**Slide rule with carrying case**

**Who and why**
- Students, technicians and site engineers who need quick answers away from a desk, with no power supply.

**What it must do**
- Multiply, divide and give reciprocals, squares, cubes, logarithms, sines and tangents.
- Give products and quotients within 0.5% in practised hands.
- Running past the end of a scale should seldom mean starting again.
- Every scale must be readable under the cursor from end to end.

**Feel**
- Slide: 1 to 3 N by hand, over its whole travel.
- Cursor: 0.3 to 1 N.
- Settings hold when the rule is held upright.

**Carrying**
- Closed case no larger than 360 × 75 × 20 mm.
- Rule and case together no more than 190 g.
- The case takes the rule wherever the cursor stands, doesn't scratch it, and stays shut upside down in a bag.

**Life**
- Used daily at 0 to 40 °C, in damp air and with sweaty hands.
- Markings stay legible after years of use, including with a thumb pressed on the cursor.
- If a knock puts the scales out of line, the owner can correct 0.25 mm either way with an ordinary flat screwdriver.

**Business**
- 50,000 a year.
- Middle of the market: cost matters, but it should feel like an instrument.
- Made by a light metalworking shop. It has no printing equipment, so markings can't rely on any.

**Design reasoning**

**How long, and how many faces**

Accuracy sets the scale length. I allow 0.1 mm of error for each setting or reading, and a product takes three. On a 250 mm decade, 0.1 mm is 0.1 × 2.303 / 250 = 0.09%, so three add up to 0.28%. A 125 mm scale doubles that to 0.55% and misses. Its finest ticks would also stand 0.27 mm apart; at 250 mm they are 0.5 mm apart or more, which leaves room for a 0.2 mm line. A 500 mm scale won't go in a 360 mm case.

For the functions asked for I want thirteen different scales. Eight fill a face 31 mm wide. All thirteen on one face would need about 50 mm, and the cursor's bars and the case's walls and flanges add some 36 mm more, well over 75 mm. So I use both faces: two fixed bars (stators) with the slide between them, joined only at their ends. The front has L and DF; CF, CIF, CI and C; D and DI. The back has K and A; B, T, S and a second C; and a second D. L stands above DF because below DI its longest ticks would end 0.5 mm from the rule's edge, with no room for numerals and with their last 0.4 mm under a runner of the cursor. Now L and DI both end 0.3 mm short of the runners. CF and DF are folded at pi. If the user starts from the index that keeps at least half of the slide in the body, practically any result that runs off D can be read there.

The body's length is a sum: 250 mm of scale, 29 mm of cursor, two braces of 12.5 mm, and 3 mm so that the hairline passes both indices. That makes 307 mm.

**A body that doesn't swell**

The slide needs a close gap, and I take 0.08 mm for both seams together. A wooden slide 14 mm wide that swells 1% in damp air grows 0.14 mm and jams. Steel doesn't swell, but the bars would weigh 187 g. In aluminium 6061-T6 they weigh 307 × 31 × 2.5 mm × 2.7 g/cm³ = 64 g. Going to 5 mm thick would add another 64 g and make the case 20.5 mm high, so 2.5 mm it is.

Each stator has a tongue 0.85 mm thick and 1 mm deep, running in a 0.9 mm groove in the slide. This keeps the faces flush and leaves lips of 0.8 mm on the slide. The bars are cut from sheet and edge-milled, with both flanks of a tongue cut in one set-up so that its thickness doesn't depend on re-clamping. The faces are painted yellow; the sliding edges stay bare and run in petroleum jelly.

Without printing, the ticks are engraved through the paint with a 60° cutter, filled and lacquered. A rule has about 4,800 ticks. At half a second each they take 40 minutes, or 33,000 machine hours a year, numerals not counted. That is the dearest operation here.

**Holding a setting**

A slide with clearance alone drops out when the rule is upright. With no clearance, the first grit jams it. So I keep the gap and press the slide against the upper stator with leaf springs in the lower one. At 250 mm of travel only 57 mm of slide is still between the stators, so a leaf at mid-length would have nothing to press on. I put one at each end.

Each leaf is spring steel, 0.23 × 2.3 mm on a 9.5 mm span. That gives about 27 N/mm, and 0.27 mm of deflection gives 7.3 N with the slide against the upper stator. (A centred slide would press it 0.04 mm further, for 8.4 N.) Steel 0.18 mm thick would give only 3.5 N, and a drawn-out slide, with one leaf bearing, would then move at 0.7 to 1.05 N, mostly less than the 1 N asked.

The slide's edges fall away 0.4 mm over the last 12 mm, more than the 0.35 mm that an idle leaf stands proud of the stator with its tips on the pocket's floor, so the slide takes up a leaf without catching. Over 6 mm the closed slide would press both leaves fully and take 2.9 to 4.4 N. Over 12 mm its edge has fallen away 0.14 mm where it touches a leaf, so it presses each only half as far. As the slide is drawn it takes up one leaf while it lets go of the other, and the two always add up to about one leaf's force.

**Braces that allow realignment**

Riveting both stators would be cheapest, but the owner could then never realign the scales. I rivet the upper stator between front and back braces, two rivets an end, and clamp the lower one with a screw an end. A threaded post pressed into the back brace passes through a slot in the stator, 5 mm long and 4.6 mm wide. The post is 4 mm, so the stator shifts 0.5 mm each way along the rule and 0.3 mm across it. A round 4.6 mm hole would leave only 0.05 mm beyond the owner's 0.25 mm for the first alignment at the factory; the slot leaves 0.25 mm.

The M3 screws are aluminium, like the posts, so that sweat sets up no couple in the thread. The price is strength. At 0.3 Nm a screw pulls about 0.3 / (0.2 × 0.003) = 500 N, or 99 MPa on 5.03 mm², about half of yield. At a friction of 0.15, the two clamps hold the stator against some 300 N.

The braces are stamped from 1.2 mm 5052-H32, which takes the forming. A bridge raised 0.5 mm clears the slide, and a notch lets a fingertip push the slide's end.

**The cursor**

The cursor is a ring: two acrylic windows screwed to two nylon bars. A leaf in the upper bar pushes on the rule with 1.5 N and draws the lower bar against the opposite edge. That bar is relieved in the middle, so it bears at its ends and keeps the hairline square.

A plain flat window lying on 4 mm bars would stand 0.75 mm above the metal, and an eye 20° off square would misread by 0.27 mm. A pad under each window brings the hairline to 0.3 mm and cuts that to about 0.1 mm while the cursor is centred between the faces. Runners 0.15 mm high along the pad's upper and lower edges touch first under a thumb and keep the reading face off the scales unless the window bends. Windows and bars are moulded. The hairline is a moulded groove wiped full of black paint.

Bought parts are the rivets, the M2 cursor screws and the brass inserts that they thread into.

**The case**

A moulded box needs long tools, a hinge and a catch, and puts a hard wall against the paint. I use 2 mm leather: a flat back with a flap, and a front shaped damp over a form and sewn on. The flap's tongue goes through a slit 0.4 mm tighter than itself, so no metal fitting is needed. The height adds up from the cursor, 9.2 mm over its screws: 10 mm of room, then tongue, roof, floor and flap at 2 mm each, 18 mm in all.

**Assembly**

Press the posts into the back braces. Lay on the stators, drop in the slide springs, add the front braces, set the rivets and start the screws. Grease the slide, push it in from one end, press the lower stator in on 0.08 mm foil to set the gap, align the scales and tighten. Build the cursor on its back window, hook it over the rule with its leaf pressed in, add the front window, square the hairlines and tighten. Sew the case with its flap open, then tuck the flap in.

**Check against the brief**

- Functions: missed. The tick rows are all there, but the model has no numerals or scale letters, and without them nobody can use the rule. Before release their height and strokes must be chosen and the rows spaced to suit: between CIF and CI, for one, only 1.7 mm is left for the numerals of both.
- Products within 0.5%: 0.28% by the error budget; to be tested with users.
- Running off the end: met by the folded scales, if the user starts from the index that keeps at least half of the slide in. Always starting from the left index would lose about half of that benefit.
- Scales readable end to end: met for the cursor's reach, with 252.8 mm of hairline travel for 250 mm. The margin is only 1.4 mm an end.
- Slide force 1 to 3 N: met by calculation. The leaves together press with 7.3 N and rub at two faces, so at a friction of 0.1 to 0.15 the slide takes 7.3 × 2 × 0.1 = 1.5 N to 7.3 × 2 × 0.15 = 2.2 N, closed or drawn out, give or take 0.2 N on the slope of its edges; that has to be measured on greased rules.
- Cursor force 0.3 to 1 N: 1.5 N on two edges at a friction of 0.1 to 0.2 is 0.3 to 0.6 N, with nothing to spare at the low end; to be tested, and if it runs light the leaf must press with 2 N, for 0.4 to 0.8 N.
- Settings hold upright: met by calculation, at least 1.2 N against a slide weight of 0.27 N, and 0.3 N against a cursor weight of about 0.08 N. Nothing stops the slide, though, and it pulls right out at either end.
- Closed case: met, 323 × 67 × 18 mm within 360 × 75 × 20 mm.
- Mass: met, 165 g against 190 g: about 77 g of rule and 88 g of leather (102 cm³ at 0.86 g/cm³; at 1 g/cm³ the total is 179 g).
- Rule fits with the cursor anywhere: met as drawn, 10 mm of height for 9.2 mm and about 310 mm of length for 307 mm; leather shrinks as it dries, so finished cases must be measured.
- Case doesn't scratch and stays shut: to be tested. At the two closed-end corners the flange narrows to about 1 mm, and the stitches there run into the foot of the pocket wall, so the pocket's corners must be rounded in plan before release.
- Heat and damp: met for the slide's gap, since all three bars are one metal. Nothing is sealed, so grit can enter, and the steel leaves have only blacking and grease against rust; that is to be tested.
- Legible for years: not shown. A firm thumb, 10 to 20 N at mid-window, bends 1.75 mm of acrylic by about 0.13 to 0.27 mm, and the runners give only 0.15 mm. The window must be thicker or the runners higher, within the case's spare 0.8 mm; wear is then to be tested.
- Realignment of 0.25 mm: missed in part. The scales themselves shift far enough, 0.5 mm each way from the centred position, with slotted screws, and 0.25 mm of that is spare for the first alignment at the factory. A hard drop can still shift the stator, since only friction holds it. The leaves also push a loosened stator outward, so the owner has to reset the slide's 0.08 mm gap as well, which a screwdriver alone can't do. A strip of the assembly foil would have to be packed with each rule for that, and isn't in the model yet; whether foil beside the screwdriver is acceptable is a question that the buyer must answer before release.
- Price: not costed; that must be done before release, engraving first.
- 50,000 a year in a light metalworking shop: not shown. No printing is needed, but the engraving takes at least four machines round the clock, and who moulds the plastics and sews the leather must be settled.

design.py (build123d, millimetres) builds the pieces and their assembly, and ends with product, the parts list, where each made piece names the folder of its shop programs. Its other words: bodies: what moves as one, the first standing still; joins: how the copies of a body hold; joints: a tree, each at 0 in the pose drawn; holds_by: the pair that keeps a setting, or hand, or load; loose: taken away before the rest moves; stops: copies that meet at the end of a range; cables: drawn only; order: each copy with the way it comes from, and how far; show: about six seconds of the product at work; comes_out: pulls right out; bends: pressed aside as the other moves; limbs: a latch, tab or flap that bends as part of its piece; yearly: how many are made in a year; spec: the ratings, loads, sizes and flows of such a product.

FILE: design.py
from math import asin, atan2, cos, degrees, hypot, log10, pi, radians, sin, sqrt, tan

from build123d import *


# Body: x along the rule, y across it, z = 0 midway between its faces
LENGTH, WIDTH, THICK = 307, 31, 2.5
END_R = 2.5
SEAM = 7  # from the centre line to a stator's inner edge
RUNNING_GAP = 0.08  # both seams together
SLIDE_EDGE, SLIDE_END_R = SEAM - RUNNING_GAP / 2, 0.5
GROOVE_W, GROOVE_DEPTH = 0.9, 1.1
TONGUE_T, TONGUE_DEPTH = GROOVE_W - 0.05, 1
LEAD_L, LEAD_FLANK = 6, 0.25  # lead-in at each end of tongues and grooves: its length, and how far each flank falls away
LEAD_EDGE_L, LEAD_EDGE = 12, 0.4  # the same for the slide's edges; the closed slide presses each leaf spring half as far
TOOLING_D, TOOLING_X = 3, 147

# Scales
SCALE = 250
TICK_W, TICK_ANGLE = 0.2, 60
TICK_DEPTH = TICK_W / 2 / tan(radians(TICK_ANGLE / 2))
MAIN, MINOR = (1, 1.5, 2.1), (0.7, 1.1, 1.6)  # lengths of fine, middle and long ticks
L_Y, CIF_Y, CI_Y, DI_Y = 14.3, 2.2, -2.7, -14.3
K_Y, T_Y, S_Y = 13.5, 1.8, -2.2

# Braces and their fasteners
BRACE_W, BRACE_T, BRACE_INNER_R = 12.5, 1.2, 0.8
BRACE_TRIM = 0.1  # a trimmed rim may stand this much proud
BRACE_X = (LENGTH - BRACE_W) / 2
NOTCH_W, NOTCH_SIDE, NOTCH_DEPTH, NOTCH_R = 15.4, 4.5, 6.5, 0.6
FOOT_Y, BRIDGE_Y, BRIDGE_RISE, JOGGLE_R = 8.2, 6.6, 0.5, 1.5
RIBS, RIB_PITCH, RIB_R, RIB_DEPTH = 19, 0.65, 0.5, 0.08
STACK = THICK + 2 * BRACE_T
RIVET_D, RIVET_HOLE, RIVET_HEAD_D, RIVET_HEAD_H = 2.5, 2.6, 4.4, 1.5
RIVET_Y, RIVET_PITCH = 11, 6.3
POST_Y = -11.5
RIVETS = [(x + s * RIVET_PITCH / 2, RIVET_Y) for x in (-BRACE_X, BRACE_X) for s in (-1, 1)]
POSTS = [(x, POST_Y) for x in (-BRACE_X, BRACE_X)]
SCREW_HEAD_D, SCREW_HEAD_H, SCREW_RIM, SCREW_SLOT_W, SCREW_SLOT_DEPTH = 5.6, 1.6, 0.5, 0.8, 0.9
SCREW_D, SCREW_PITCH, SCREW_L = 3, 0.5, 5  # M3, greased and tightened to 0.3 Nm
POST_HOLE, POST_SEAT_D, POST_D, POST_L, POST_HEAD_H = 4.1, 4.18, 4, 4.1, 1  # knurled seat; its end locates the front brace
ADJUST_L, ADJUST_W = 5, 4.6  # slots that let the lower stator shift 0.5 each way along the rule, 0.3 across it

# Leaf springs and their seats. A leaf: crown, angle of the legs, depth of the seat below the crown, height, thickness
LEAF_R = 1
SLIDE_FREE, CURSOR_FREE = 2.5, 6
POCKET_X, POCKET_L, POCKET_W, POCKET_MOUTH, POCKET_DEPTH = 146.6, 11, 1.1, 6.2, 1.6
SLIDE_CROWN = 2
SLIDE_RISE = LEAD_EDGE * (1 - (LENGTH / 2 - POCKET_X + SLIDE_CROWN / 2) / LEAD_EDGE_L)  # how far the closed slide's edge has fallen away at a leaf
SLIDE_LEAF = (SLIDE_CROWN, 24, POCKET_DEPTH + RUNNING_GAP / 2 + SLIDE_RISE, 2.3, 0.23)
SEAT_L, SEAT_W, SEAT_MOUTH, SEAT_DEPTH = 21.6, 1.1, 17, 2.3
SEAT_BOSS_L, SEAT_BOSS_FOOT, SEAT_BOSS_DEPTH, SEAT_ROOF = 3, 13, 0.6, 0.8
CURSOR_LEAF = (3, 14, SEAT_DEPTH, 2.9, 0.18)

# Cursor
CURSOR_L, CURSOR_END_L, CURSOR_W, CURSOR_R = 29, 26.5, 43, 1.5
WINDOW_T, BAR_T, HAIRLINE_W = 1.3, 4, TICK_W
RUNNER_W, RUNNER_H = 0.6, 0.15
WINDOW_CLEAR, WINDOW_DRAFT, BAR_CLEAR, BAR_DRAFT = 0.3, 3, 0.3, 1
PAD_T, PAD_W = (BAR_T - THICK) / 2 - WINDOW_CLEAR, WIDTH - 2 * BAR_CLEAR
HAIRLINE_L = PAD_W - 2 * RUNNER_W
WINDOW_HOLE = 2.3  # oversize, to square the hairline
RELIEF_L, RELIEF_DEPTH = 15, 0.7
CURSOR_SCREW_Y, CURSOR_SCREW_PITCH = 18.7, 17.5
SPRING_BAR_HOLES = [(0, CURSOR_SCREW_Y)]
GUIDE_BAR_HOLES = [(s * CURSOR_SCREW_PITCH / 2, -CURSOR_SCREW_Y) for s in (-1, 1)]
PAN_D, PAN_PITCH, PAN_L, PAN_HEAD_D, PAN_HEAD_H, PAN_R, PAN_SLOT = 2, 0.4, 3, 4, 1.3, 0.8, 0.5  # ISO 1580 M2 x 3; 0.04 Nm puts 12 MPa on the window
BUSH_D = PAN_D + 1  # knurled brass insert M2 x 4, takes a screw from each side
CURSOR_X = SCALE * (log10(8.5) - 0.5)
CURSOR_REACH = (LENGTH - CURSOR_L) / 2 - BRACE_W - BRACE_TRIM

# Case: y from its closed end to the fold
CASE_L, CASE_W, CASE_H, CASE_R, LEATHER = 323, 67, 16, 14, 2
FRONT_L, EDGE_R = 312, 1.8  # the front's rim is rounded off
SIDE_FLANGE, END_FLANGE, WALL_LEAN = 4.5, 5, 12
SHOULDER_R, NOSE_R, ROOT_R = 7, 11, 1.5
FLARE_FROM, FLARE_TO = 150, 260  # the pocket grows wider and squarer toward its mouth
MOUTH_FLANGE, MOUTH_LEAN, MOUTH_R = 4, 3, 4
FORM_MARGIN = 20  # leather round the pocket before it is trimmed
FLAP_W, FLAP_NECK_W, FLAP_NECK_Y = 65, 48, 297
FOLD_R = (CASE_H + LEATHER) / 2
FOLD_Y = CASE_L - FOLD_R
SLIT_Y, SLIT_L = 289, FLAP_NECK_W + 1
SLIT_PINCH, SLIT_LEAN = 0.4, 35  # the slit is so much tighter than the tongue; lean of its rear lip
TUCK_ANGLE, TUCK_R, TUCK_L, TUCK_END_R = 30, 4, 25, 15
STITCH_EDGE, STITCH_PITCH, THREAD_D = 2.4, 3.3, 0.5
SHOULDER_X = CASE_W / 2 - SIDE_FLANGE - (CASE_H - 2 * LEATHER) * tan(radians(WALL_LEAN)) - SHOULDER_R * tan(radians(45 - WALL_LEAN / 2))
# The tongue slants down through the slit and lies flat under the roof, 10 above the floor, clear of the cursor's screws
SLIT_W = (LEATHER - SLIT_PINCH) / sin(radians(TUCK_ANGLE))
TUCK_MID_R = TUCK_R + LEATHER / 2
TUCK_SLOPE = (2 * LEATHER - 2 * TUCK_MID_R * (1 - cos(radians(TUCK_ANGLE)))) / sin(radians(TUCK_ANGLE))
TUCK_Y = SLIT_Y + SLIT_W / 2 + LEATHER / 2 / tan(radians(TUCK_ANGLE)) + TUCK_MID_R * tan(radians(TUCK_ANGLE / 2))

POSE_X, POSE_Y, POSE_TURN = -12, 111, 49
RUN = (BRACE_X + RIVET_PITCH / 2) * cos(radians(POSE_TURN)) + RIVET_Y * sin(radians(POSE_TURN)) - POSE_X
DROP = SHOULDER_R - BRACE_T - RIVET_HEAD_H
POSE_TILT = degrees(atan2(DROP, RUN) + asin((CASE_H - SHOULDER_R) / hypot(RUN, DROP)))
RULE = Pos(-SHOULDER_X, POSE_Y, CASE_H - SHOULDER_R) * Rot(Y=-POSE_TILT) * Pos(POSE_X, 0, SHOULDER_R + THICK / 2) * Rot(Z=POSE_TURN)

# Divisions, in hundredths: from, to, and the steps of fine, middle and long ticks
DECADE = [(100, 200, 1, 5, 10), (200, 400, 2, 10, 50), (400, 1000, 5, 10, 50)]
EVEN = [(0, 1000, 2, 10, 50)]
SQUARES = [(100, 200, 2, 10, 50), (200, 500, 5, 10, 50), (500, 1000, 10, 50, 100)]
CUBES = [(100, 300, 5, 10, 50), (300, 600, 10, 50, 100), (600, 1000, 20, 100, 100)]
SMALL_ANGLES = [(580, 2000, 10, 50, 100)]
TANGENTS = SMALL_ANGLES + [(2000, 4500, 20, 100, 500)]
SINES = SMALL_ANGLES + [(2000, 6000, 50, 100, 500), (6000, 8000, 200, 1000, 1000), (8000, 9000, 1000, 1000, 1000)]


def divided(bands, law):
    """{place from 0 to 1: rank} of a scale's ticks; rank 0 is fine, 1 middle, 2 long."""
    return {round(law(n / 100), 5): 2 if n % long == 0 else int(n % middle == 0)
            for start, end, fine, middle, long in bands for n in range(start, end + 1, fine)}


def folded(scale):
    """The same scale, moved left by the length of pi."""
    return {(u - log10(pi)) % 1: rank for u, rank in scale.items() if u < 1}


def inverted(scale):
    return {1 - u: rank for u, rank in scale.items()}


def repeated(scale, times):
    return {(k + u) / times: rank for k in range(times) for u, rank in scale.items()}


C = divided(DECADE, log10)
CI = inverted(C)
CF = {u: rank for u, rank in folded(C).items() if u < 1 - TICK_W / SCALE} | {0: 2, 1: 2}  # ends in the two pi marks
CIF = folded(CI)
L = divided(EVEN, lambda v: v / 10)
A, K = repeated(divided(SQUARES, log10), 2), repeated(divided(CUBES, log10), 3)
T = divided(TANGENTS, lambda v: 1 + log10(tan(radians(v))))
S = divided(SINES, lambda v: 1 + log10(sin(radians(v))))

# Rows of ticks on each bar, front then back, as each face is read: scale, foot line, way along y, lengths
# The rule is turned over about its long axis, so both hairlines stand at the same number on D
OVER = Rot(X=180)
UPPER_ROWS = ([(L, L_Y, -1, MINOR), (CF, SEAM, 1, MAIN)],
              [(C, -SEAM, -1, MAIN)])
SLIDE_ROWS = ([(CF, SLIDE_EDGE, -1, MAIN), (CIF, CIF_Y, -1, MINOR), (CI, CI_Y, 1, MINOR), (C, -SLIDE_EDGE, 1, MAIN)],
              [(A, SLIDE_EDGE, -1, MAIN), (T, T_Y, -1, MINOR), (S, S_Y, 1, MINOR), (C, -SLIDE_EDGE, 1, MAIN)])
LOWER_ROWS = ([(C, -SEAM, -1, MAIN), (CI, DI_Y, 1, MINOR)],
              [(K, K_Y, -1, MINOR), (A, SEAM, 1, MAIN)])

FRONT, BACK = Rot(), Rot(Y=180)  # the back's braces, window and screws mirror the front's
UP, DOWN = (Align.CENTER, Align.CENTER, Align.MIN), (Align.CENTER, Align.CENTER, Align.MAX)


def vee(width, depth, length):
    """What cuts a vee groove into the plane z = 0, from the origin along +y."""
    with BuildPart() as cutter:
        with BuildSketch(Plane.XZ):
            Polygon((-width, depth), (0, -depth), (width, depth), align=None)
        extrude(amount=-length)
    return cutter.solid()


def engrave(bar, rows):
    """Cuts the ticks into both faces of the bar."""
    ticks = []
    for side, side_rows in zip((FRONT, OVER), rows):
        for scale, foot, way, lengths in side_rows:
            cutters = [vee(TICK_W, TICK_DEPTH, length) for length in lengths]
            line = side * Pos(-SCALE / 2, foot, THICK / 2)
            ticks += [line * Pos(SCALE * u, min(0, way * lengths[rank])) * cutters[rank] for u, rank in scale.items()]
    return bar.cut(*ticks)


def tapered(width, fall, lead=LEAD_L):
    """Corners, clockwise, of a strip as long as the rule whose sides fall away toward both ends."""
    half = [(LENGTH / 2 - lead, width / 2), (LENGTH / 2, width / 2 - fall), (LENGTH / 2, fall - width / 2), (LENGTH / 2 - lead, -width / 2)]
    return half + [(-x, -y) for x, y in half]


def stator(side):
    """A plain stator with its tongue, above (1) or below (-1) the slide."""
    with BuildPart() as bar:
        with BuildSketch():
            RectangleRounded(LENGTH, WIDTH, END_R)
            split(bisect_by=Plane(origin=(0, side * SEAM, 0), z_dir=(0, side, 0)))
        extrude(amount=THICK / 2, both=True)
        with BuildSketch(Plane.XZ.offset(-side * SEAM)):
            Polygon(*tapered(TONGUE_T, LEAD_FLANK), align=None)
        extrude(amount=TONGUE_DEPTH, dir=(0, -side, 0))
    return bar.part


def make_upper_stator():
    with BuildPart() as bar:
        add(stator(1))
        with Locations(RIVETS):
            Hole(RIVET_HOLE / 2)
    return engrave(bar.part, UPPER_ROWS)


def make_lower_stator():
    with BuildPart() as bar:
        add(stator(-1))
        with BuildSketch():
            with Locations(POSTS):
                SlotOverall(ADJUST_L, ADJUST_W)
            with Locations([(s * POCKET_X, -SEAM - POCKET_DEPTH + POCKET_W / 2) for s in (-1, 1)]):  # pockets whose lips keep the leaf springs in
                SlotOverall(POCKET_L, POCKET_W)
                Rectangle(POCKET_MOUTH, POCKET_DEPTH + TONGUE_DEPTH, align=(Align.CENTER, Align.MIN))
        extrude(amount=THICK, both=True, mode=Mode.SUBTRACT)
    return engrave(bar.part, LOWER_ROWS)


def make_slide():
    """Its tapered ends find the gap between the stators, and take up a leaf spring gradually."""
    with BuildPart() as bar:
        with BuildSketch() as plan:
            Polygon(*tapered(2 * SLIDE_EDGE, LEAD_EDGE, LEAD_EDGE_L), align=None)
            fillet(plan.vertices().filter_by(lambda v: abs(v.X) > LENGTH / 2 - SLIDE_END_R), SLIDE_END_R)
        extrude(amount=THICK / 2, both=True)
        with BuildSketch(Plane.XZ.offset(SLIDE_EDGE), Plane.XZ.offset(-SLIDE_EDGE)):  # grooves with flared mouths
            Polygon(*tapered(GROOVE_W, -LEAD_FLANK), align=None)
        extrude(amount=GROOVE_DEPTH, both=True, mode=Mode.SUBTRACT)
        with GridLocations(2 * TOOLING_X, 0, 2, 1):
            Hole(TOOLING_D / 2)
    return engrave(bar.part, SLIDE_ROWS)


def brace_outline(hand):
    """The finger notch opens toward +x (hand 1) or -x (hand -1)."""
    end = hand * BRACE_W / 2
    with BuildSketch() as plan:
        Rectangle(BRACE_W, WIDTH)
        fillet(plan.vertices().filter_by(lambda v: v.X * hand > 0), END_R)
        fillet(plan.vertices().filter_by(lambda v: v.X * hand < 0), BRACE_INNER_R)
        with BuildLine():
            side = end - hand * NOTCH_SIDE
            Polyline((side, NOTCH_W / 2), (end, NOTCH_W / 2), (end, -NOTCH_W / 2), (side, -NOTCH_W / 2))
            ThreePointArc((side, -NOTCH_W / 2), (end - hand * NOTCH_DEPTH, 0), (side, NOTCH_W / 2))
        make_face(mode=Mode.SUBTRACT)
        fillet(plan.vertices().filter_by(lambda v: abs(v.Y) < FOOT_Y), NOTCH_R)
    return plan.sketch


def brace_strip(width, length):
    """Strip with the raised, ribbed bridge."""
    with BuildPart() as strip:
        with BuildSketch(Plane.YZ) as section:
            half = [(BRIDGE_Y, BRIDGE_RISE), (FOOT_Y, 0), (length / 2, 0)]
            under = [(-y, z) for y, z in reversed(half)] + half
            Polygon(*under, *[(y, z + BRACE_T) for y, z in reversed(under)], align=None)
            fillet(section.vertices().filter_by(lambda v: abs(v.X) < RIVET_Y), JOGGLE_R)
            with Locations((0, BRIDGE_RISE + BRACE_T + RIB_R - RIB_DEPTH)), GridLocations(RIB_PITCH, 0, RIBS, 1):
                Circle(RIB_R, mode=Mode.SUBTRACT)
        extrude(amount=width / 2, both=True)
    return strip.part


def brace(hand):
    with BuildPart() as plate:
        add(brace_strip(2 * BRACE_W, 2 * WIDTH))
        extrude(brace_outline(hand), amount=STACK, dir=(0, 0, 1), both=True, mode=Mode.INTERSECT)
        with Locations([(s * RIVET_PITCH / 2, RIVET_Y) for s in (-1, 1)]):
            Hole(RIVET_HOLE / 2)
        with Locations((0, POST_Y)):
            Hole(POST_HOLE / 2)
    return plate.part


def make_left_brace():
    return brace(-1)


def make_right_brace():
    return brace(1)


def dome(diameter, height, rim=0):
    """A head that stands on z = 0."""
    with BuildPart() as head:
        with BuildSketch(Plane.XZ):
            with BuildLine():
                TangentArc((0, height), (diameter / 2, rim), tangent=(1, 0))
                Polyline((0, height), (0, 0), (diameter / 2, 0), *[(diameter / 2, rim)] * bool(rim))
            make_face()
        revolve(axis=Axis.Z)
    return head.part


def make_rivet():
    with BuildPart() as rivet:
        Cylinder(RIVET_D / 2, STACK, align=DOWN)
        with Locations(FRONT, Pos(Z=-STACK) * BACK):
            add(dome(RIVET_HEAD_D, RIVET_HEAD_H))
    return rivet.part


def make_adjusting_screw():
    with BuildPart() as screw:
        add(dome(SCREW_HEAD_D, SCREW_HEAD_H, SCREW_RIM))
        Cylinder(SCREW_D / 2, SCREW_L, align=DOWN)
        with Locations((0, 0, SCREW_HEAD_H)):
            Box(SCREW_HEAD_D, SCREW_SLOT_W, SCREW_SLOT_DEPTH, align=DOWN, mode=Mode.SUBTRACT)
    return screw.part


def make_post():
    """Flanged insert, tapped through; its seat is tight in the back brace."""
    with BuildPart() as post:
        Cylinder(SCREW_HEAD_D / 2, POST_HEAD_H, align=DOWN)
        chamfer(post.edges().filter_by(GeomType.CIRCLE).sort_by(Axis.Z)[0], POST_HEAD_H / 3)
        Cylinder(POST_SEAT_D / 2, BRACE_T, align=UP)
        Cylinder(POST_D / 2, POST_L, align=UP)
        Hole(SCREW_D / 2)
    return post.part


def leaf_leg(angle, depth, t):
    """The straight length of a leg whose tip reaches the floor of its seat."""
    a = radians(angle)
    return (depth - (LEAF_R + t) * (1 - cos(a)) - t * cos(a)) / sin(a)


def leaf(crown, angle, depth, height, t):
    """A bowed leaf as fitted: its crown bears on y = 0, its tips on y = -depth."""
    with BuildPart() as spring:
        with BuildSketch():
            with BuildLine():
                flat = Line((0, -t / 2), (crown / 2, -t / 2))
                bend = JernArc(flat @ 1, flat % 1, LEAF_R + t / 2, -angle)
                PolarLine(bend @ 1, leaf_leg(angle, depth, t), -angle)
            trace(line_width=t)
            mirror(about=Plane.YZ)
        extrude(amount=height / 2, both=True)
    return spring.part


def make_slide_spring():
    return leaf(*SLIDE_LEAF)


def make_cursor_spring():
    return leaf(*CURSOR_LEAF)


def cursor_outline():
    with BuildSketch() as plan:
        half = [(CURSOR_END_L / 2, -CURSOR_W / 2), (CURSOR_L / 2, -WIDTH / 2), (CURSOR_L / 2, WIDTH / 2), (CURSOR_END_L / 2, CURSOR_W / 2)]
        Polygon(*half, *[(-x, -y) for x, y in half], align=None)
        fillet(plan.vertices().filter_by(lambda v: abs(v.Y) > CURSOR_SCREW_Y), CURSOR_R)
    return plan.sketch


def make_window():
    """Lies on the bars at z = 0; between them a pad brings the hairline close to the scales, and two runners keep it off them."""
    with BuildPart() as window:
        extrude(cursor_outline(), amount=WINDOW_T, taper=WINDOW_DRAFT)
        with BuildSketch():
            Rectangle(CURSOR_L, PAD_W)
        extrude(amount=-PAD_T - RUNNER_H, taper=WINDOW_DRAFT)
        with Locations((0, 0, -PAD_T)):  # leaves a runner over each outer margin of the rule
            Box(CURSOR_L, HAIRLINE_L, BAR_T, align=DOWN, mode=Mode.SUBTRACT)
        with Locations(Pos(0, -HAIRLINE_L / 2, -PAD_T) * BACK):  # the hairline lies on the face next to the scales
            add(vee(HAIRLINE_W, HAIRLINE_W / 2, HAIRLINE_L), mode=Mode.SUBTRACT)
        with Locations(SPRING_BAR_HOLES + GUIDE_BAR_HOLES):
            Hole(WINDOW_HOLE / 2)
    return window.part


def make_guide_bar():
    """Relieved in the middle, so that it bears on the rule at its two ends."""
    with BuildPart() as bar:
        with BuildSketch():
            add(cursor_outline())
            split(bisect_by=Plane.XZ.offset(WIDTH / 2))
            with BuildLine():
                arc = ThreePointArc((-RELIEF_L / 2, -WIDTH / 2), (0, -WIDTH / 2 - RELIEF_DEPTH), (RELIEF_L / 2, -WIDTH / 2))
                Line(arc @ 1, arc @ 0)
            make_face(mode=Mode.SUBTRACT)
        extrude(amount=BAR_T / 2, taper=BAR_DRAFT)
        mirror(about=Plane.XY)
        with Locations(GUIDE_BAR_HOLES):
            Hole(BUSH_D / 2)
    return bar.part


def make_spring_bar():
    """The leaf's seat has a lip over each tip; its roof hides it, and the back window shuts it."""
    roof = Plane.XY.offset(BAR_T / 2 - SEAT_ROOF)
    with BuildPart() as bar:
        with BuildSketch(roof) as plan:
            add(cursor_outline())
            split(bisect_by=Plane.XZ.offset(-WIDTH / 2 - BAR_CLEAR), keep=Keep.BOTTOM)
        extrude(amount=SEAT_ROOF, taper=BAR_DRAFT)
        with BuildSketch(roof):
            add(plan.sketch_local)
            half = [(SEAT_MOUTH / 2, 0), (SEAT_MOUTH / 2, SEAT_DEPTH - SEAT_W), (SEAT_L / 2, SEAT_DEPTH - SEAT_W),
                    (SEAT_L / 2, SEAT_DEPTH), (SEAT_BOSS_FOOT / 2, SEAT_DEPTH), (SEAT_BOSS_L / 2, SEAT_BOSS_DEPTH)]
            with Locations((0, WIDTH / 2)):
                Polygon(*half, *[(-x, y) for x, y in reversed(half)], align=None, mode=Mode.SUBTRACT)
        extrude(amount=SEAT_ROOF - BAR_T, taper=BAR_DRAFT)
        with Locations(SPRING_BAR_HOLES):
            Hole(BUSH_D / 2)
    return bar.part

def make_bush():
    with BuildPart() as bush:
        Cylinder(BUSH_D / 2, BAR_T, align=DOWN)
        Hole(PAN_D / 2)
    return bush.part


def make_cursor_screw():
    with BuildPart() as screw:
        Cylinder(PAN_HEAD_D / 2, PAN_HEAD_H, align=UP)
        fillet(screw.edges().filter_by(GeomType.CIRCLE).sort_by(Axis.Z)[-1], PAN_R)
        Cylinder(PAN_D / 2, PAN_L, align=DOWN)
        with Locations((0, 0, PAN_HEAD_H)):
            Box(PAN_HEAD_D, PAN_SLOT, PAN_SLOT, align=DOWN, mode=Mode.SUBTRACT)
    return screw.part


def case_outline(length, inset=0):
    """Round at the closed end, square at the other."""
    with BuildSketch() as plan:
        with Locations((0, inset)):
            Rectangle(CASE_W - 2 * inset, length - inset, align=(Align.CENTER, Align.MIN))
        fillet(plan.vertices().group_by(Axis.Y)[0], CASE_R - inset)
    return plan.sketch

def pocket_section(y, inset, side_flange=SIDE_FLANGE, wall_lean=WALL_LEAN, radius=0):
    """The pocket across the case at y, from the flange up."""
    flange, top = 2 * LEATHER - inset, CASE_H - inset
    side, lean = CASE_W / 2 - side_flange - inset * tan(radians(45 - wall_lean / 2)), (top - flange) * tan(radians(wall_lean))
    with BuildSketch(Plane.XZ.offset(-y)) as section:
        Polygon((-side, flange), (side, flange), (side - lean, top), (lean - side, top), align=None)
        if radius:
            fillet(section.vertices().group_by(Axis.Y)[-1], radius - inset)
    return section.sketch


def pocket_form(inset):
    """A plate with the raised pocket on it: the leather's outer face (inset 0) or its inner one (inset LEATHER)."""
    flange, top = 2 * LEATHER - inset, CASE_H - inset
    nose, lean = END_FLANGE + inset * tan(radians(45 - WALL_LEAN / 2)), (top - flange) * tan(radians(WALL_LEAN))
    mouth = [pocket_section(y, inset, MOUTH_FLANGE, MOUTH_LEAN, MOUTH_R) for y in (FLARE_TO, CASE_L + FORM_MARGIN / 2)]
    with BuildPart() as form:
        with BuildSketch(Plane.YZ) as section:
            Polygon((nose, flange), (FLARE_FROM, flange), (FLARE_FROM, top), (nose + lean, top), align=None)
            fillet(section.vertices().sort_by(Axis.X)[1], NOSE_R - inset)
        extrude(amount=CASE_W, both=True)
        extrude(pocket_section(0, inset), amount=-FLARE_FROM, mode=Mode.INTERSECT)
        fillet(form.edges().group_by(Axis.Z)[-1].filter_by(Axis.Y), SHOULDER_R - inset)
        loft([pocket_section(FLARE_FROM, inset, radius=SHOULDER_R), *mouth], ruled=True)
        with Locations((0, CASE_L / 2, flange)):
            Box(CASE_W + 2 * FORM_MARGIN, CASE_L + 2 * FORM_MARGIN, CASE_H - inset, align=DOWN)
        plate = form.faces().filter_by(Plane.XY).sort_by(Axis.Z)[1]
        fillet(plate.inner_wires()[0].edges().filter_by(lambda e: e.center().Y < CASE_L), ROOT_R + inset)
    return form.part


def slit_knife():
    """The slit as the tongue spreads it: a wedge that stands on the inside of the roof."""
    front, rear = 1 / tan(radians(TUCK_ANGLE)), tan(radians(SLIT_LEAN))
    edge = SLIT_W / (front + rear)
    with BuildPart() as knife:
        with BuildSketch(Plane.YZ), Locations((SLIT_Y, CASE_H)):
            Polygon((-LEATHER * front, -LEATHER), (SLIT_W + LEATHER * rear, -LEATHER), (edge * front, edge), align=None)
        extrude(amount=SLIT_L / 2, both=True)
    return knife.part


def make_case_front():
    with BuildPart() as front:
        add(pocket_form(0))
        add([pocket_form(LEATHER), slit_knife()], mode=Mode.SUBTRACT)
        extrude(case_outline(FRONT_L), amount=2 * CASE_H, mode=Mode.INTERSECT)
        fillet(front.edges().group_by(Axis.Y)[0].sort_by(Axis.Z)[-1], EDGE_R)  # runs all round the rim
    return front.part


def flap_outline():
    """The flap from above: it narrows from the fold to a round-ended tongue."""
    with BuildSketch() as plan:
        with BuildLine():
            neck = Polyline((0, SLIT_Y - TUCK_L), (FLAP_NECK_W / 2, SLIT_Y - TUCK_L), (FLAP_NECK_W / 2, FLAP_NECK_Y))
            TangentArc(neck @ 1, (FLAP_W / 2, FOLD_Y), tangent=(0, 1))
            Polyline((FLAP_W / 2, FOLD_Y), (FLAP_W / 2, CASE_L + 1), (0, CASE_L + 1))
            mirror(about=Plane.YZ)
        make_face()
        fillet(plan.vertices().group_by(Axis.Y)[0], TUCK_END_R)
    return plan.sketch


def make_case_back():
    with BuildPart() as back:
        with BuildSketch(Plane.YZ):
            with BuildLine():
                fold = JernArc((FOLD_Y, LEATHER / 2), (1, 0), FOLD_R - LEATHER / 2, 180)
                top = Line(fold @ 1, (TUCK_Y, CASE_H + LEATHER / 2))
                down = JernArc(top @ 1, top % 1, TUCK_MID_R, TUCK_ANGLE)
                slope = PolarLine(down @ 1, TUCK_SLOPE, 180 + TUCK_ANGLE)
                level = JernArc(slope @ 1, slope % 1, TUCK_MID_R, -TUCK_ANGLE)
                Line(level @ 1, (SLIT_Y - TUCK_L, (level @ 1).Y))
            trace(line_width=LEATHER)
        extrude(amount=CASE_W / 2, both=True)
        extrude(flap_outline(), amount=2 * CASE_H, dir=(0, 0, 1), mode=Mode.INTERSECT)
        with BuildSketch():
            add(case_outline(FRONT_L))
            with Locations((0, FRONT_L)):
                Rectangle(FLAP_W, FOLD_Y - FRONT_L, align=(Align.CENTER, Align.MIN))
        extrude(amount=LEATHER)
    return back.part


def stitches():
    """The thread's way: over the flange, and down into it at each needle hole."""
    rim = case_outline(FRONT_L - STITCH_EDGE, STITCH_EDGE).edges().sort_by(Axis.Y)
    seam = Wire(rim[:-1])
    n = 2 * round(seam.length / STITCH_PITCH)
    return [["case", seam @ (k / n) + Vector(0, 0, 2 * LEATHER + (0 if k % 2 else -THREAD_D)), seam % (k / n)] for k in range(n + 1)]


def spot(x, y, z):
    return (RULE * Pos(x, y, z)).position


ALONG, ACROSS, ABOVE = Plane(RULE).x_dir, Plane(RULE).y_dir, Plane(RULE).z_dir


def hairline(side):
    """The two ends of the groove in the front (1) or back (-1) window."""
    return [["cursor", spot(CURSOR_X, end * HAIRLINE_L / 2, side * (BAR_T / 2 - PAD_T + HAIRLINE_W / 2)), ACROSS] for end in (-1, 1)]


if __name__ == "__main__":
    left_brace, right_brace, rivet, post = make_left_brace(), make_right_brace(), make_rivet(), make_post()
    adjusting_screw, slide_spring, window, cursor_screw = make_adjusting_screw(), make_slide_spring(), make_window(), make_cursor_screw()
    bush, cursor = make_bush(), RULE * Pos(X=CURSOR_X)
    assembly = Compound(children=[
        Location() * make_case_back(),  # Case back-1
        Location() * make_case_front(),  # Case front-1
        RULE * make_upper_stator(),  # Upper stator-1
        RULE * make_lower_stator(),  # Lower stator-1
        RULE * make_slide(),  # Slide-1
        *[RULE * side * Pos(-BRACE_X, 0, THICK / 2) * left_brace for side in (FRONT, BACK)],  # Left brace
        *[RULE * side * Pos(BRACE_X, 0, THICK / 2) * right_brace for side in (FRONT, BACK)],  # Right brace
        *[RULE * Pos(x, y, STACK / 2) * rivet for x, y in RIVETS],  # Rivet
        *[RULE * Pos(x, y, -STACK / 2) * post for x, y in POSTS],  # Post
        *[RULE * Pos(x, y, STACK / 2) * Rot(Z=a) * adjusting_screw for (x, y), a in zip(POSTS, (20, 60))],  # Adjusting screw
        *[RULE * Pos(s * POCKET_X, SLIDE_RISE - SLIDE_EDGE) * slide_spring for s in (-1, 1)],  # Slide spring
        *[cursor * side * Pos(Z=BAR_T / 2) * window for side in (FRONT, BACK)],  # Window
        cursor * make_guide_bar(),  # Guide bar-1
        cursor * make_spring_bar(),  # Spring bar-1
        *[cursor * Pos(x, y, BAR_T / 2) * bush for x, y in SPRING_BAR_HOLES + GUIDE_BAR_HOLES],  # Bush
        cursor * Pos(0, WIDTH / 2, -SEAT_ROOF / 2) * Rot(Z=180) * make_cursor_spring(),  # Cursor spring-1
        *[cursor * side * Pos(x, y, BAR_T / 2 + WINDOW_T) * Rot(Z=a) * cursor_screw for side in (FRONT, BACK)
          for (x, y), a in zip(SPRING_BAR_HOLES + GUIDE_BAR_HOLES, (110, 150, 80))],  # Cursor screw
    ])


def copies(name, *numbers):
    return [f"{name}-{n}" for n in numbers]


def thread(male, d, pitch, start, end):
    return {"male": male, "d": d, "pitch": pitch, "from": [0, 0, start], "to": [0, 0, end]}


YELLOW = {"material": "aluminium 6061-T6", "finish": "#efd93c paint"}
BRACE = {"material": "aluminium 5052-H32", "finish": "aluminium"}
LEAF = {"material": "spring steel", "finish": "blackened steel", "flexible": True}
NYLON = {"material": "PA6", "finish": "#d6d0b4 plastic"}
HIDE = {"material": "leather", "finish": "#74261a leather"}
LIFT, WAY_IN = 30, 10

product = {
    "name": "Duplex slide rule with leather case",
    "yearly": 50000,
    "pieces": {
        "Upper stator": {"folder": "upper_stator", **YELLOW},
        "Lower stator": {"folder": "lower_stator", **YELLOW},
        "Slide": {"folder": "slide", **YELLOW},
        "Left brace": {"folder": "left_brace", **BRACE},
        "Right brace": {"folder": "right_brace", **BRACE},
        "Rivet": {"bought": f"RIVET {RIVET_D}x{STACK:g}", "material": "aluminium 5052-H32", "finish": "aluminium"},
        "Post": {"folder": "post", "material": "aluminium 6061-T6", "finish": "aluminium",
                 "threads": [thread(False, SCREW_D, SCREW_PITCH, POST_L, -POST_HEAD_H)]},
        "Adjusting screw": {"folder": "adjusting_screw", "material": "aluminium 5052-H32", "finish": "aluminium",
                            "threads": [thread(True, SCREW_D, SCREW_PITCH, -1.5 * SCREW_PITCH, -SCREW_L)]},
        "Slide spring": {"folder": "slide_spring", **LEAF},
        "Window": {"folder": "window", "material": "acrylic", "finish": "clear"},
        "Guide bar": {"folder": "guide_bar", **NYLON},
        "Spring bar": {"folder": "spring_bar", **NYLON},
        "Cursor spring": {"folder": "cursor_spring", **LEAF},
        "Bush": {"bought": f"INSERT M{PAN_D}x{BAR_T}"},
        "Cursor screw": {"bought": f"slotted pan head screw ISO 1580 M{PAN_D} x {PAN_L}", "material": "steel", "finish": "nickel", "grams": 0.2,
                         "threads": [thread(True, PAN_D, PAN_PITCH, 0, -PAN_L)]},
        "Case front": {"folder": "case_front", **HIDE},
        "Case back": {"folder": "case_back", **HIDE},
    },
    "bodies": {
        "case": ["Case back-1", "Case front-1"],
        "rule": ["Upper stator-1", "Lower stator-1", *copies("Left brace", 1, 2), *copies("Right brace", 1, 2), *copies("Rivet", 1, 2, 3, 4),
                 *copies("Post", 1, 2), *copies("Adjusting screw", 1, 2), *copies("Slide spring", 1, 2)],
        "slide": ["Slide-1"],
        "cursor": ["Guide bar-1", "Spring bar-1", "Cursor spring-1", *copies("Bush", 1, 2, 3), *copies("Window", 1, 2),
                   *copies("Cursor screw", 1, 2, 3, 4, 5, 6)],
    },
    "joins": [["Case front-1", "Case back-1", "sew"], ["Post-1", "Right brace-2", "press"], ["Post-2", "Left brace-2", "press"],
              ["Bush-1", "Spring bar-1", "press"], ["Bush-2", "Guide bar-1", "press"], ["Bush-3", "Guide bar-1", "press"]],  # set in hot
    "joints": [
        {"name": "pick up", "type": "slide", "on": "case", "moves": "rule", "at": spot(0, 0, 0), "axis": [0, 0, 1], "range": [0, LIFT], "loose": True},
        # It runs in petroleum jelly and is out after its whole length; drawn to the left it is held by one leaf, to the right by the other
        {"name": "slide", "type": "slide", "on": "rule", "moves": "slide", "at": spot(0, 0, 0), "axis": ALONG, "range": [1 - LENGTH, LENGTH - 1],
         "comes_out": True, "holds_by": ["Slide spring-1", "Slide-1"]},
        {"name": "cursor", "type": "slide", "on": "rule", "moves": "cursor", "at": spot(CURSOR_X, 0, 0), "axis": ALONG,
         "range": [-CURSOR_REACH - CURSOR_X, CURSOR_REACH - CURSOR_X], "holds_by": ["Cursor spring-1", "Upper stator-1"]},
    ],
    "stops": [{"joint": "cursor", "at": -CURSOR_REACH - CURSOR_X, "between": ["Window-1", "Left brace-1"]},
              {"joint": "cursor", "at": CURSOR_REACH - CURSOR_X, "between": ["Window-1", "Right brace-1"]}],
    "bends": [["Slide spring-1", "Slide-1"], ["Slide spring-2", "Slide-1"], ["Cursor spring-1", "Upper stator-1"]],
    # The flap's tongue is drawn out of the slit first, and the whole fold unrolls
    "limbs": [{"name": "flap", "of": "Case back-1", "box": [[-CASE_W, SLIT_Y - TUCK_L - 1, FOLD_R], [CASE_W, CASE_L + 1, 2 * CASE_H]],
               "at": [0, CASE_L - LEATHER / 2, FOLD_R], "axis": [-1, 0, 0], "range": [0, 180]}],
    "cables": [{"d": THREAD_D, "finish": "#c99a72 fabric", "through": stitches()},  # a lockstitch through both panels
               *[{"d": HAIRLINE_W, "finish": "black paint", "through": hairline(side)} for side in (1, -1)]],
    "order": [
        {"put": ["Case back-1"]},
        {"put": ["Case front-1"], "from": [0, -1, 0], "travel": CASE_L},  # laid on and sewn with the flap open, which is then tucked in
        {"group": "rule", "steps": [
            {"put": ["Upper stator-1"]},
            {"put": ["Left brace-2", "Right brace-2"], "from": -ABOVE, "travel": WAY_IN},
            {"put": copies("Post", 1, 2), "from": -ABOVE, "travel": WAY_IN},
            {"put": ["Lower stator-1"], "from": ABOVE, "travel": WAY_IN},
            {"put": copies("Slide spring", 1, 2), "from": ABOVE, "travel": WAY_IN},
            {"put": ["Left brace-1", "Right brace-1"], "from": ABOVE, "travel": WAY_IN},
            {"put": copies("Rivet", 1, 2, 3, 4), "from": ABOVE, "travel": WAY_IN},  # their second heads are set in place
            {"put": copies("Adjusting screw", 1, 2), "from": ABOVE, "travel": WAY_IN},
            {"put": ["Slide-1"], "from": ALONG, "travel": LENGTH + WAY_IN},
            {"group": "cursor", "steps": [
                {"put": ["Spring bar-1"]},
                {"put": ["Bush-1"], "from": ABOVE, "travel": WAY_IN},
                {"put": ["Cursor spring-1"], "from": -ABOVE, "travel": WAY_IN},
                {"put": ["Window-2"], "from": -ABOVE, "travel": WAY_IN},
                {"group": "guide", "steps": [{"put": ["Guide bar-1"]}, {"put": copies("Bush", 2, 3), "from": ABOVE, "travel": WAY_IN}]},
                {"put": ["@guide"], "from": ABOVE, "travel": WAY_IN},
                {"put": copies("Cursor screw", 4, 5, 6), "from": -ABOVE, "travel": WAY_IN}]},
            {"put": ["@cursor"], "from": -ABOVE, "travel": LIFT},  # hooked on with its leaf pressed against the edge first
            {"put": ["Window-1"], "from": ABOVE, "travel": WAY_IN},
            {"put": copies("Cursor screw", 1, 2, 3), "from": ABOVE, "travel": WAY_IN}]},
        {"put": ["@rule"], "from": [0, 0, 1], "travel": LIFT},
    ],
    "show": [{"move": {"pick up": LIFT}, "seconds": 0.7},
             {"move": {"cursor": SCALE * (log10(2) - 0.5) - CURSOR_X}, "seconds": 1.2},
             {"move": {"slide": SCALE * log10(2)}, "seconds": 1.2},
             {"move": {"cursor": SCALE * (log10(6) - 0.5) - CURSOR_X}, "seconds": 1.2},
             {"move": {"slide": 0, "cursor": 0}, "seconds": 1.2},
             {"move": {"pick up": 0}, "seconds": 0.7}],
    "spec": {"grams": 165},
}
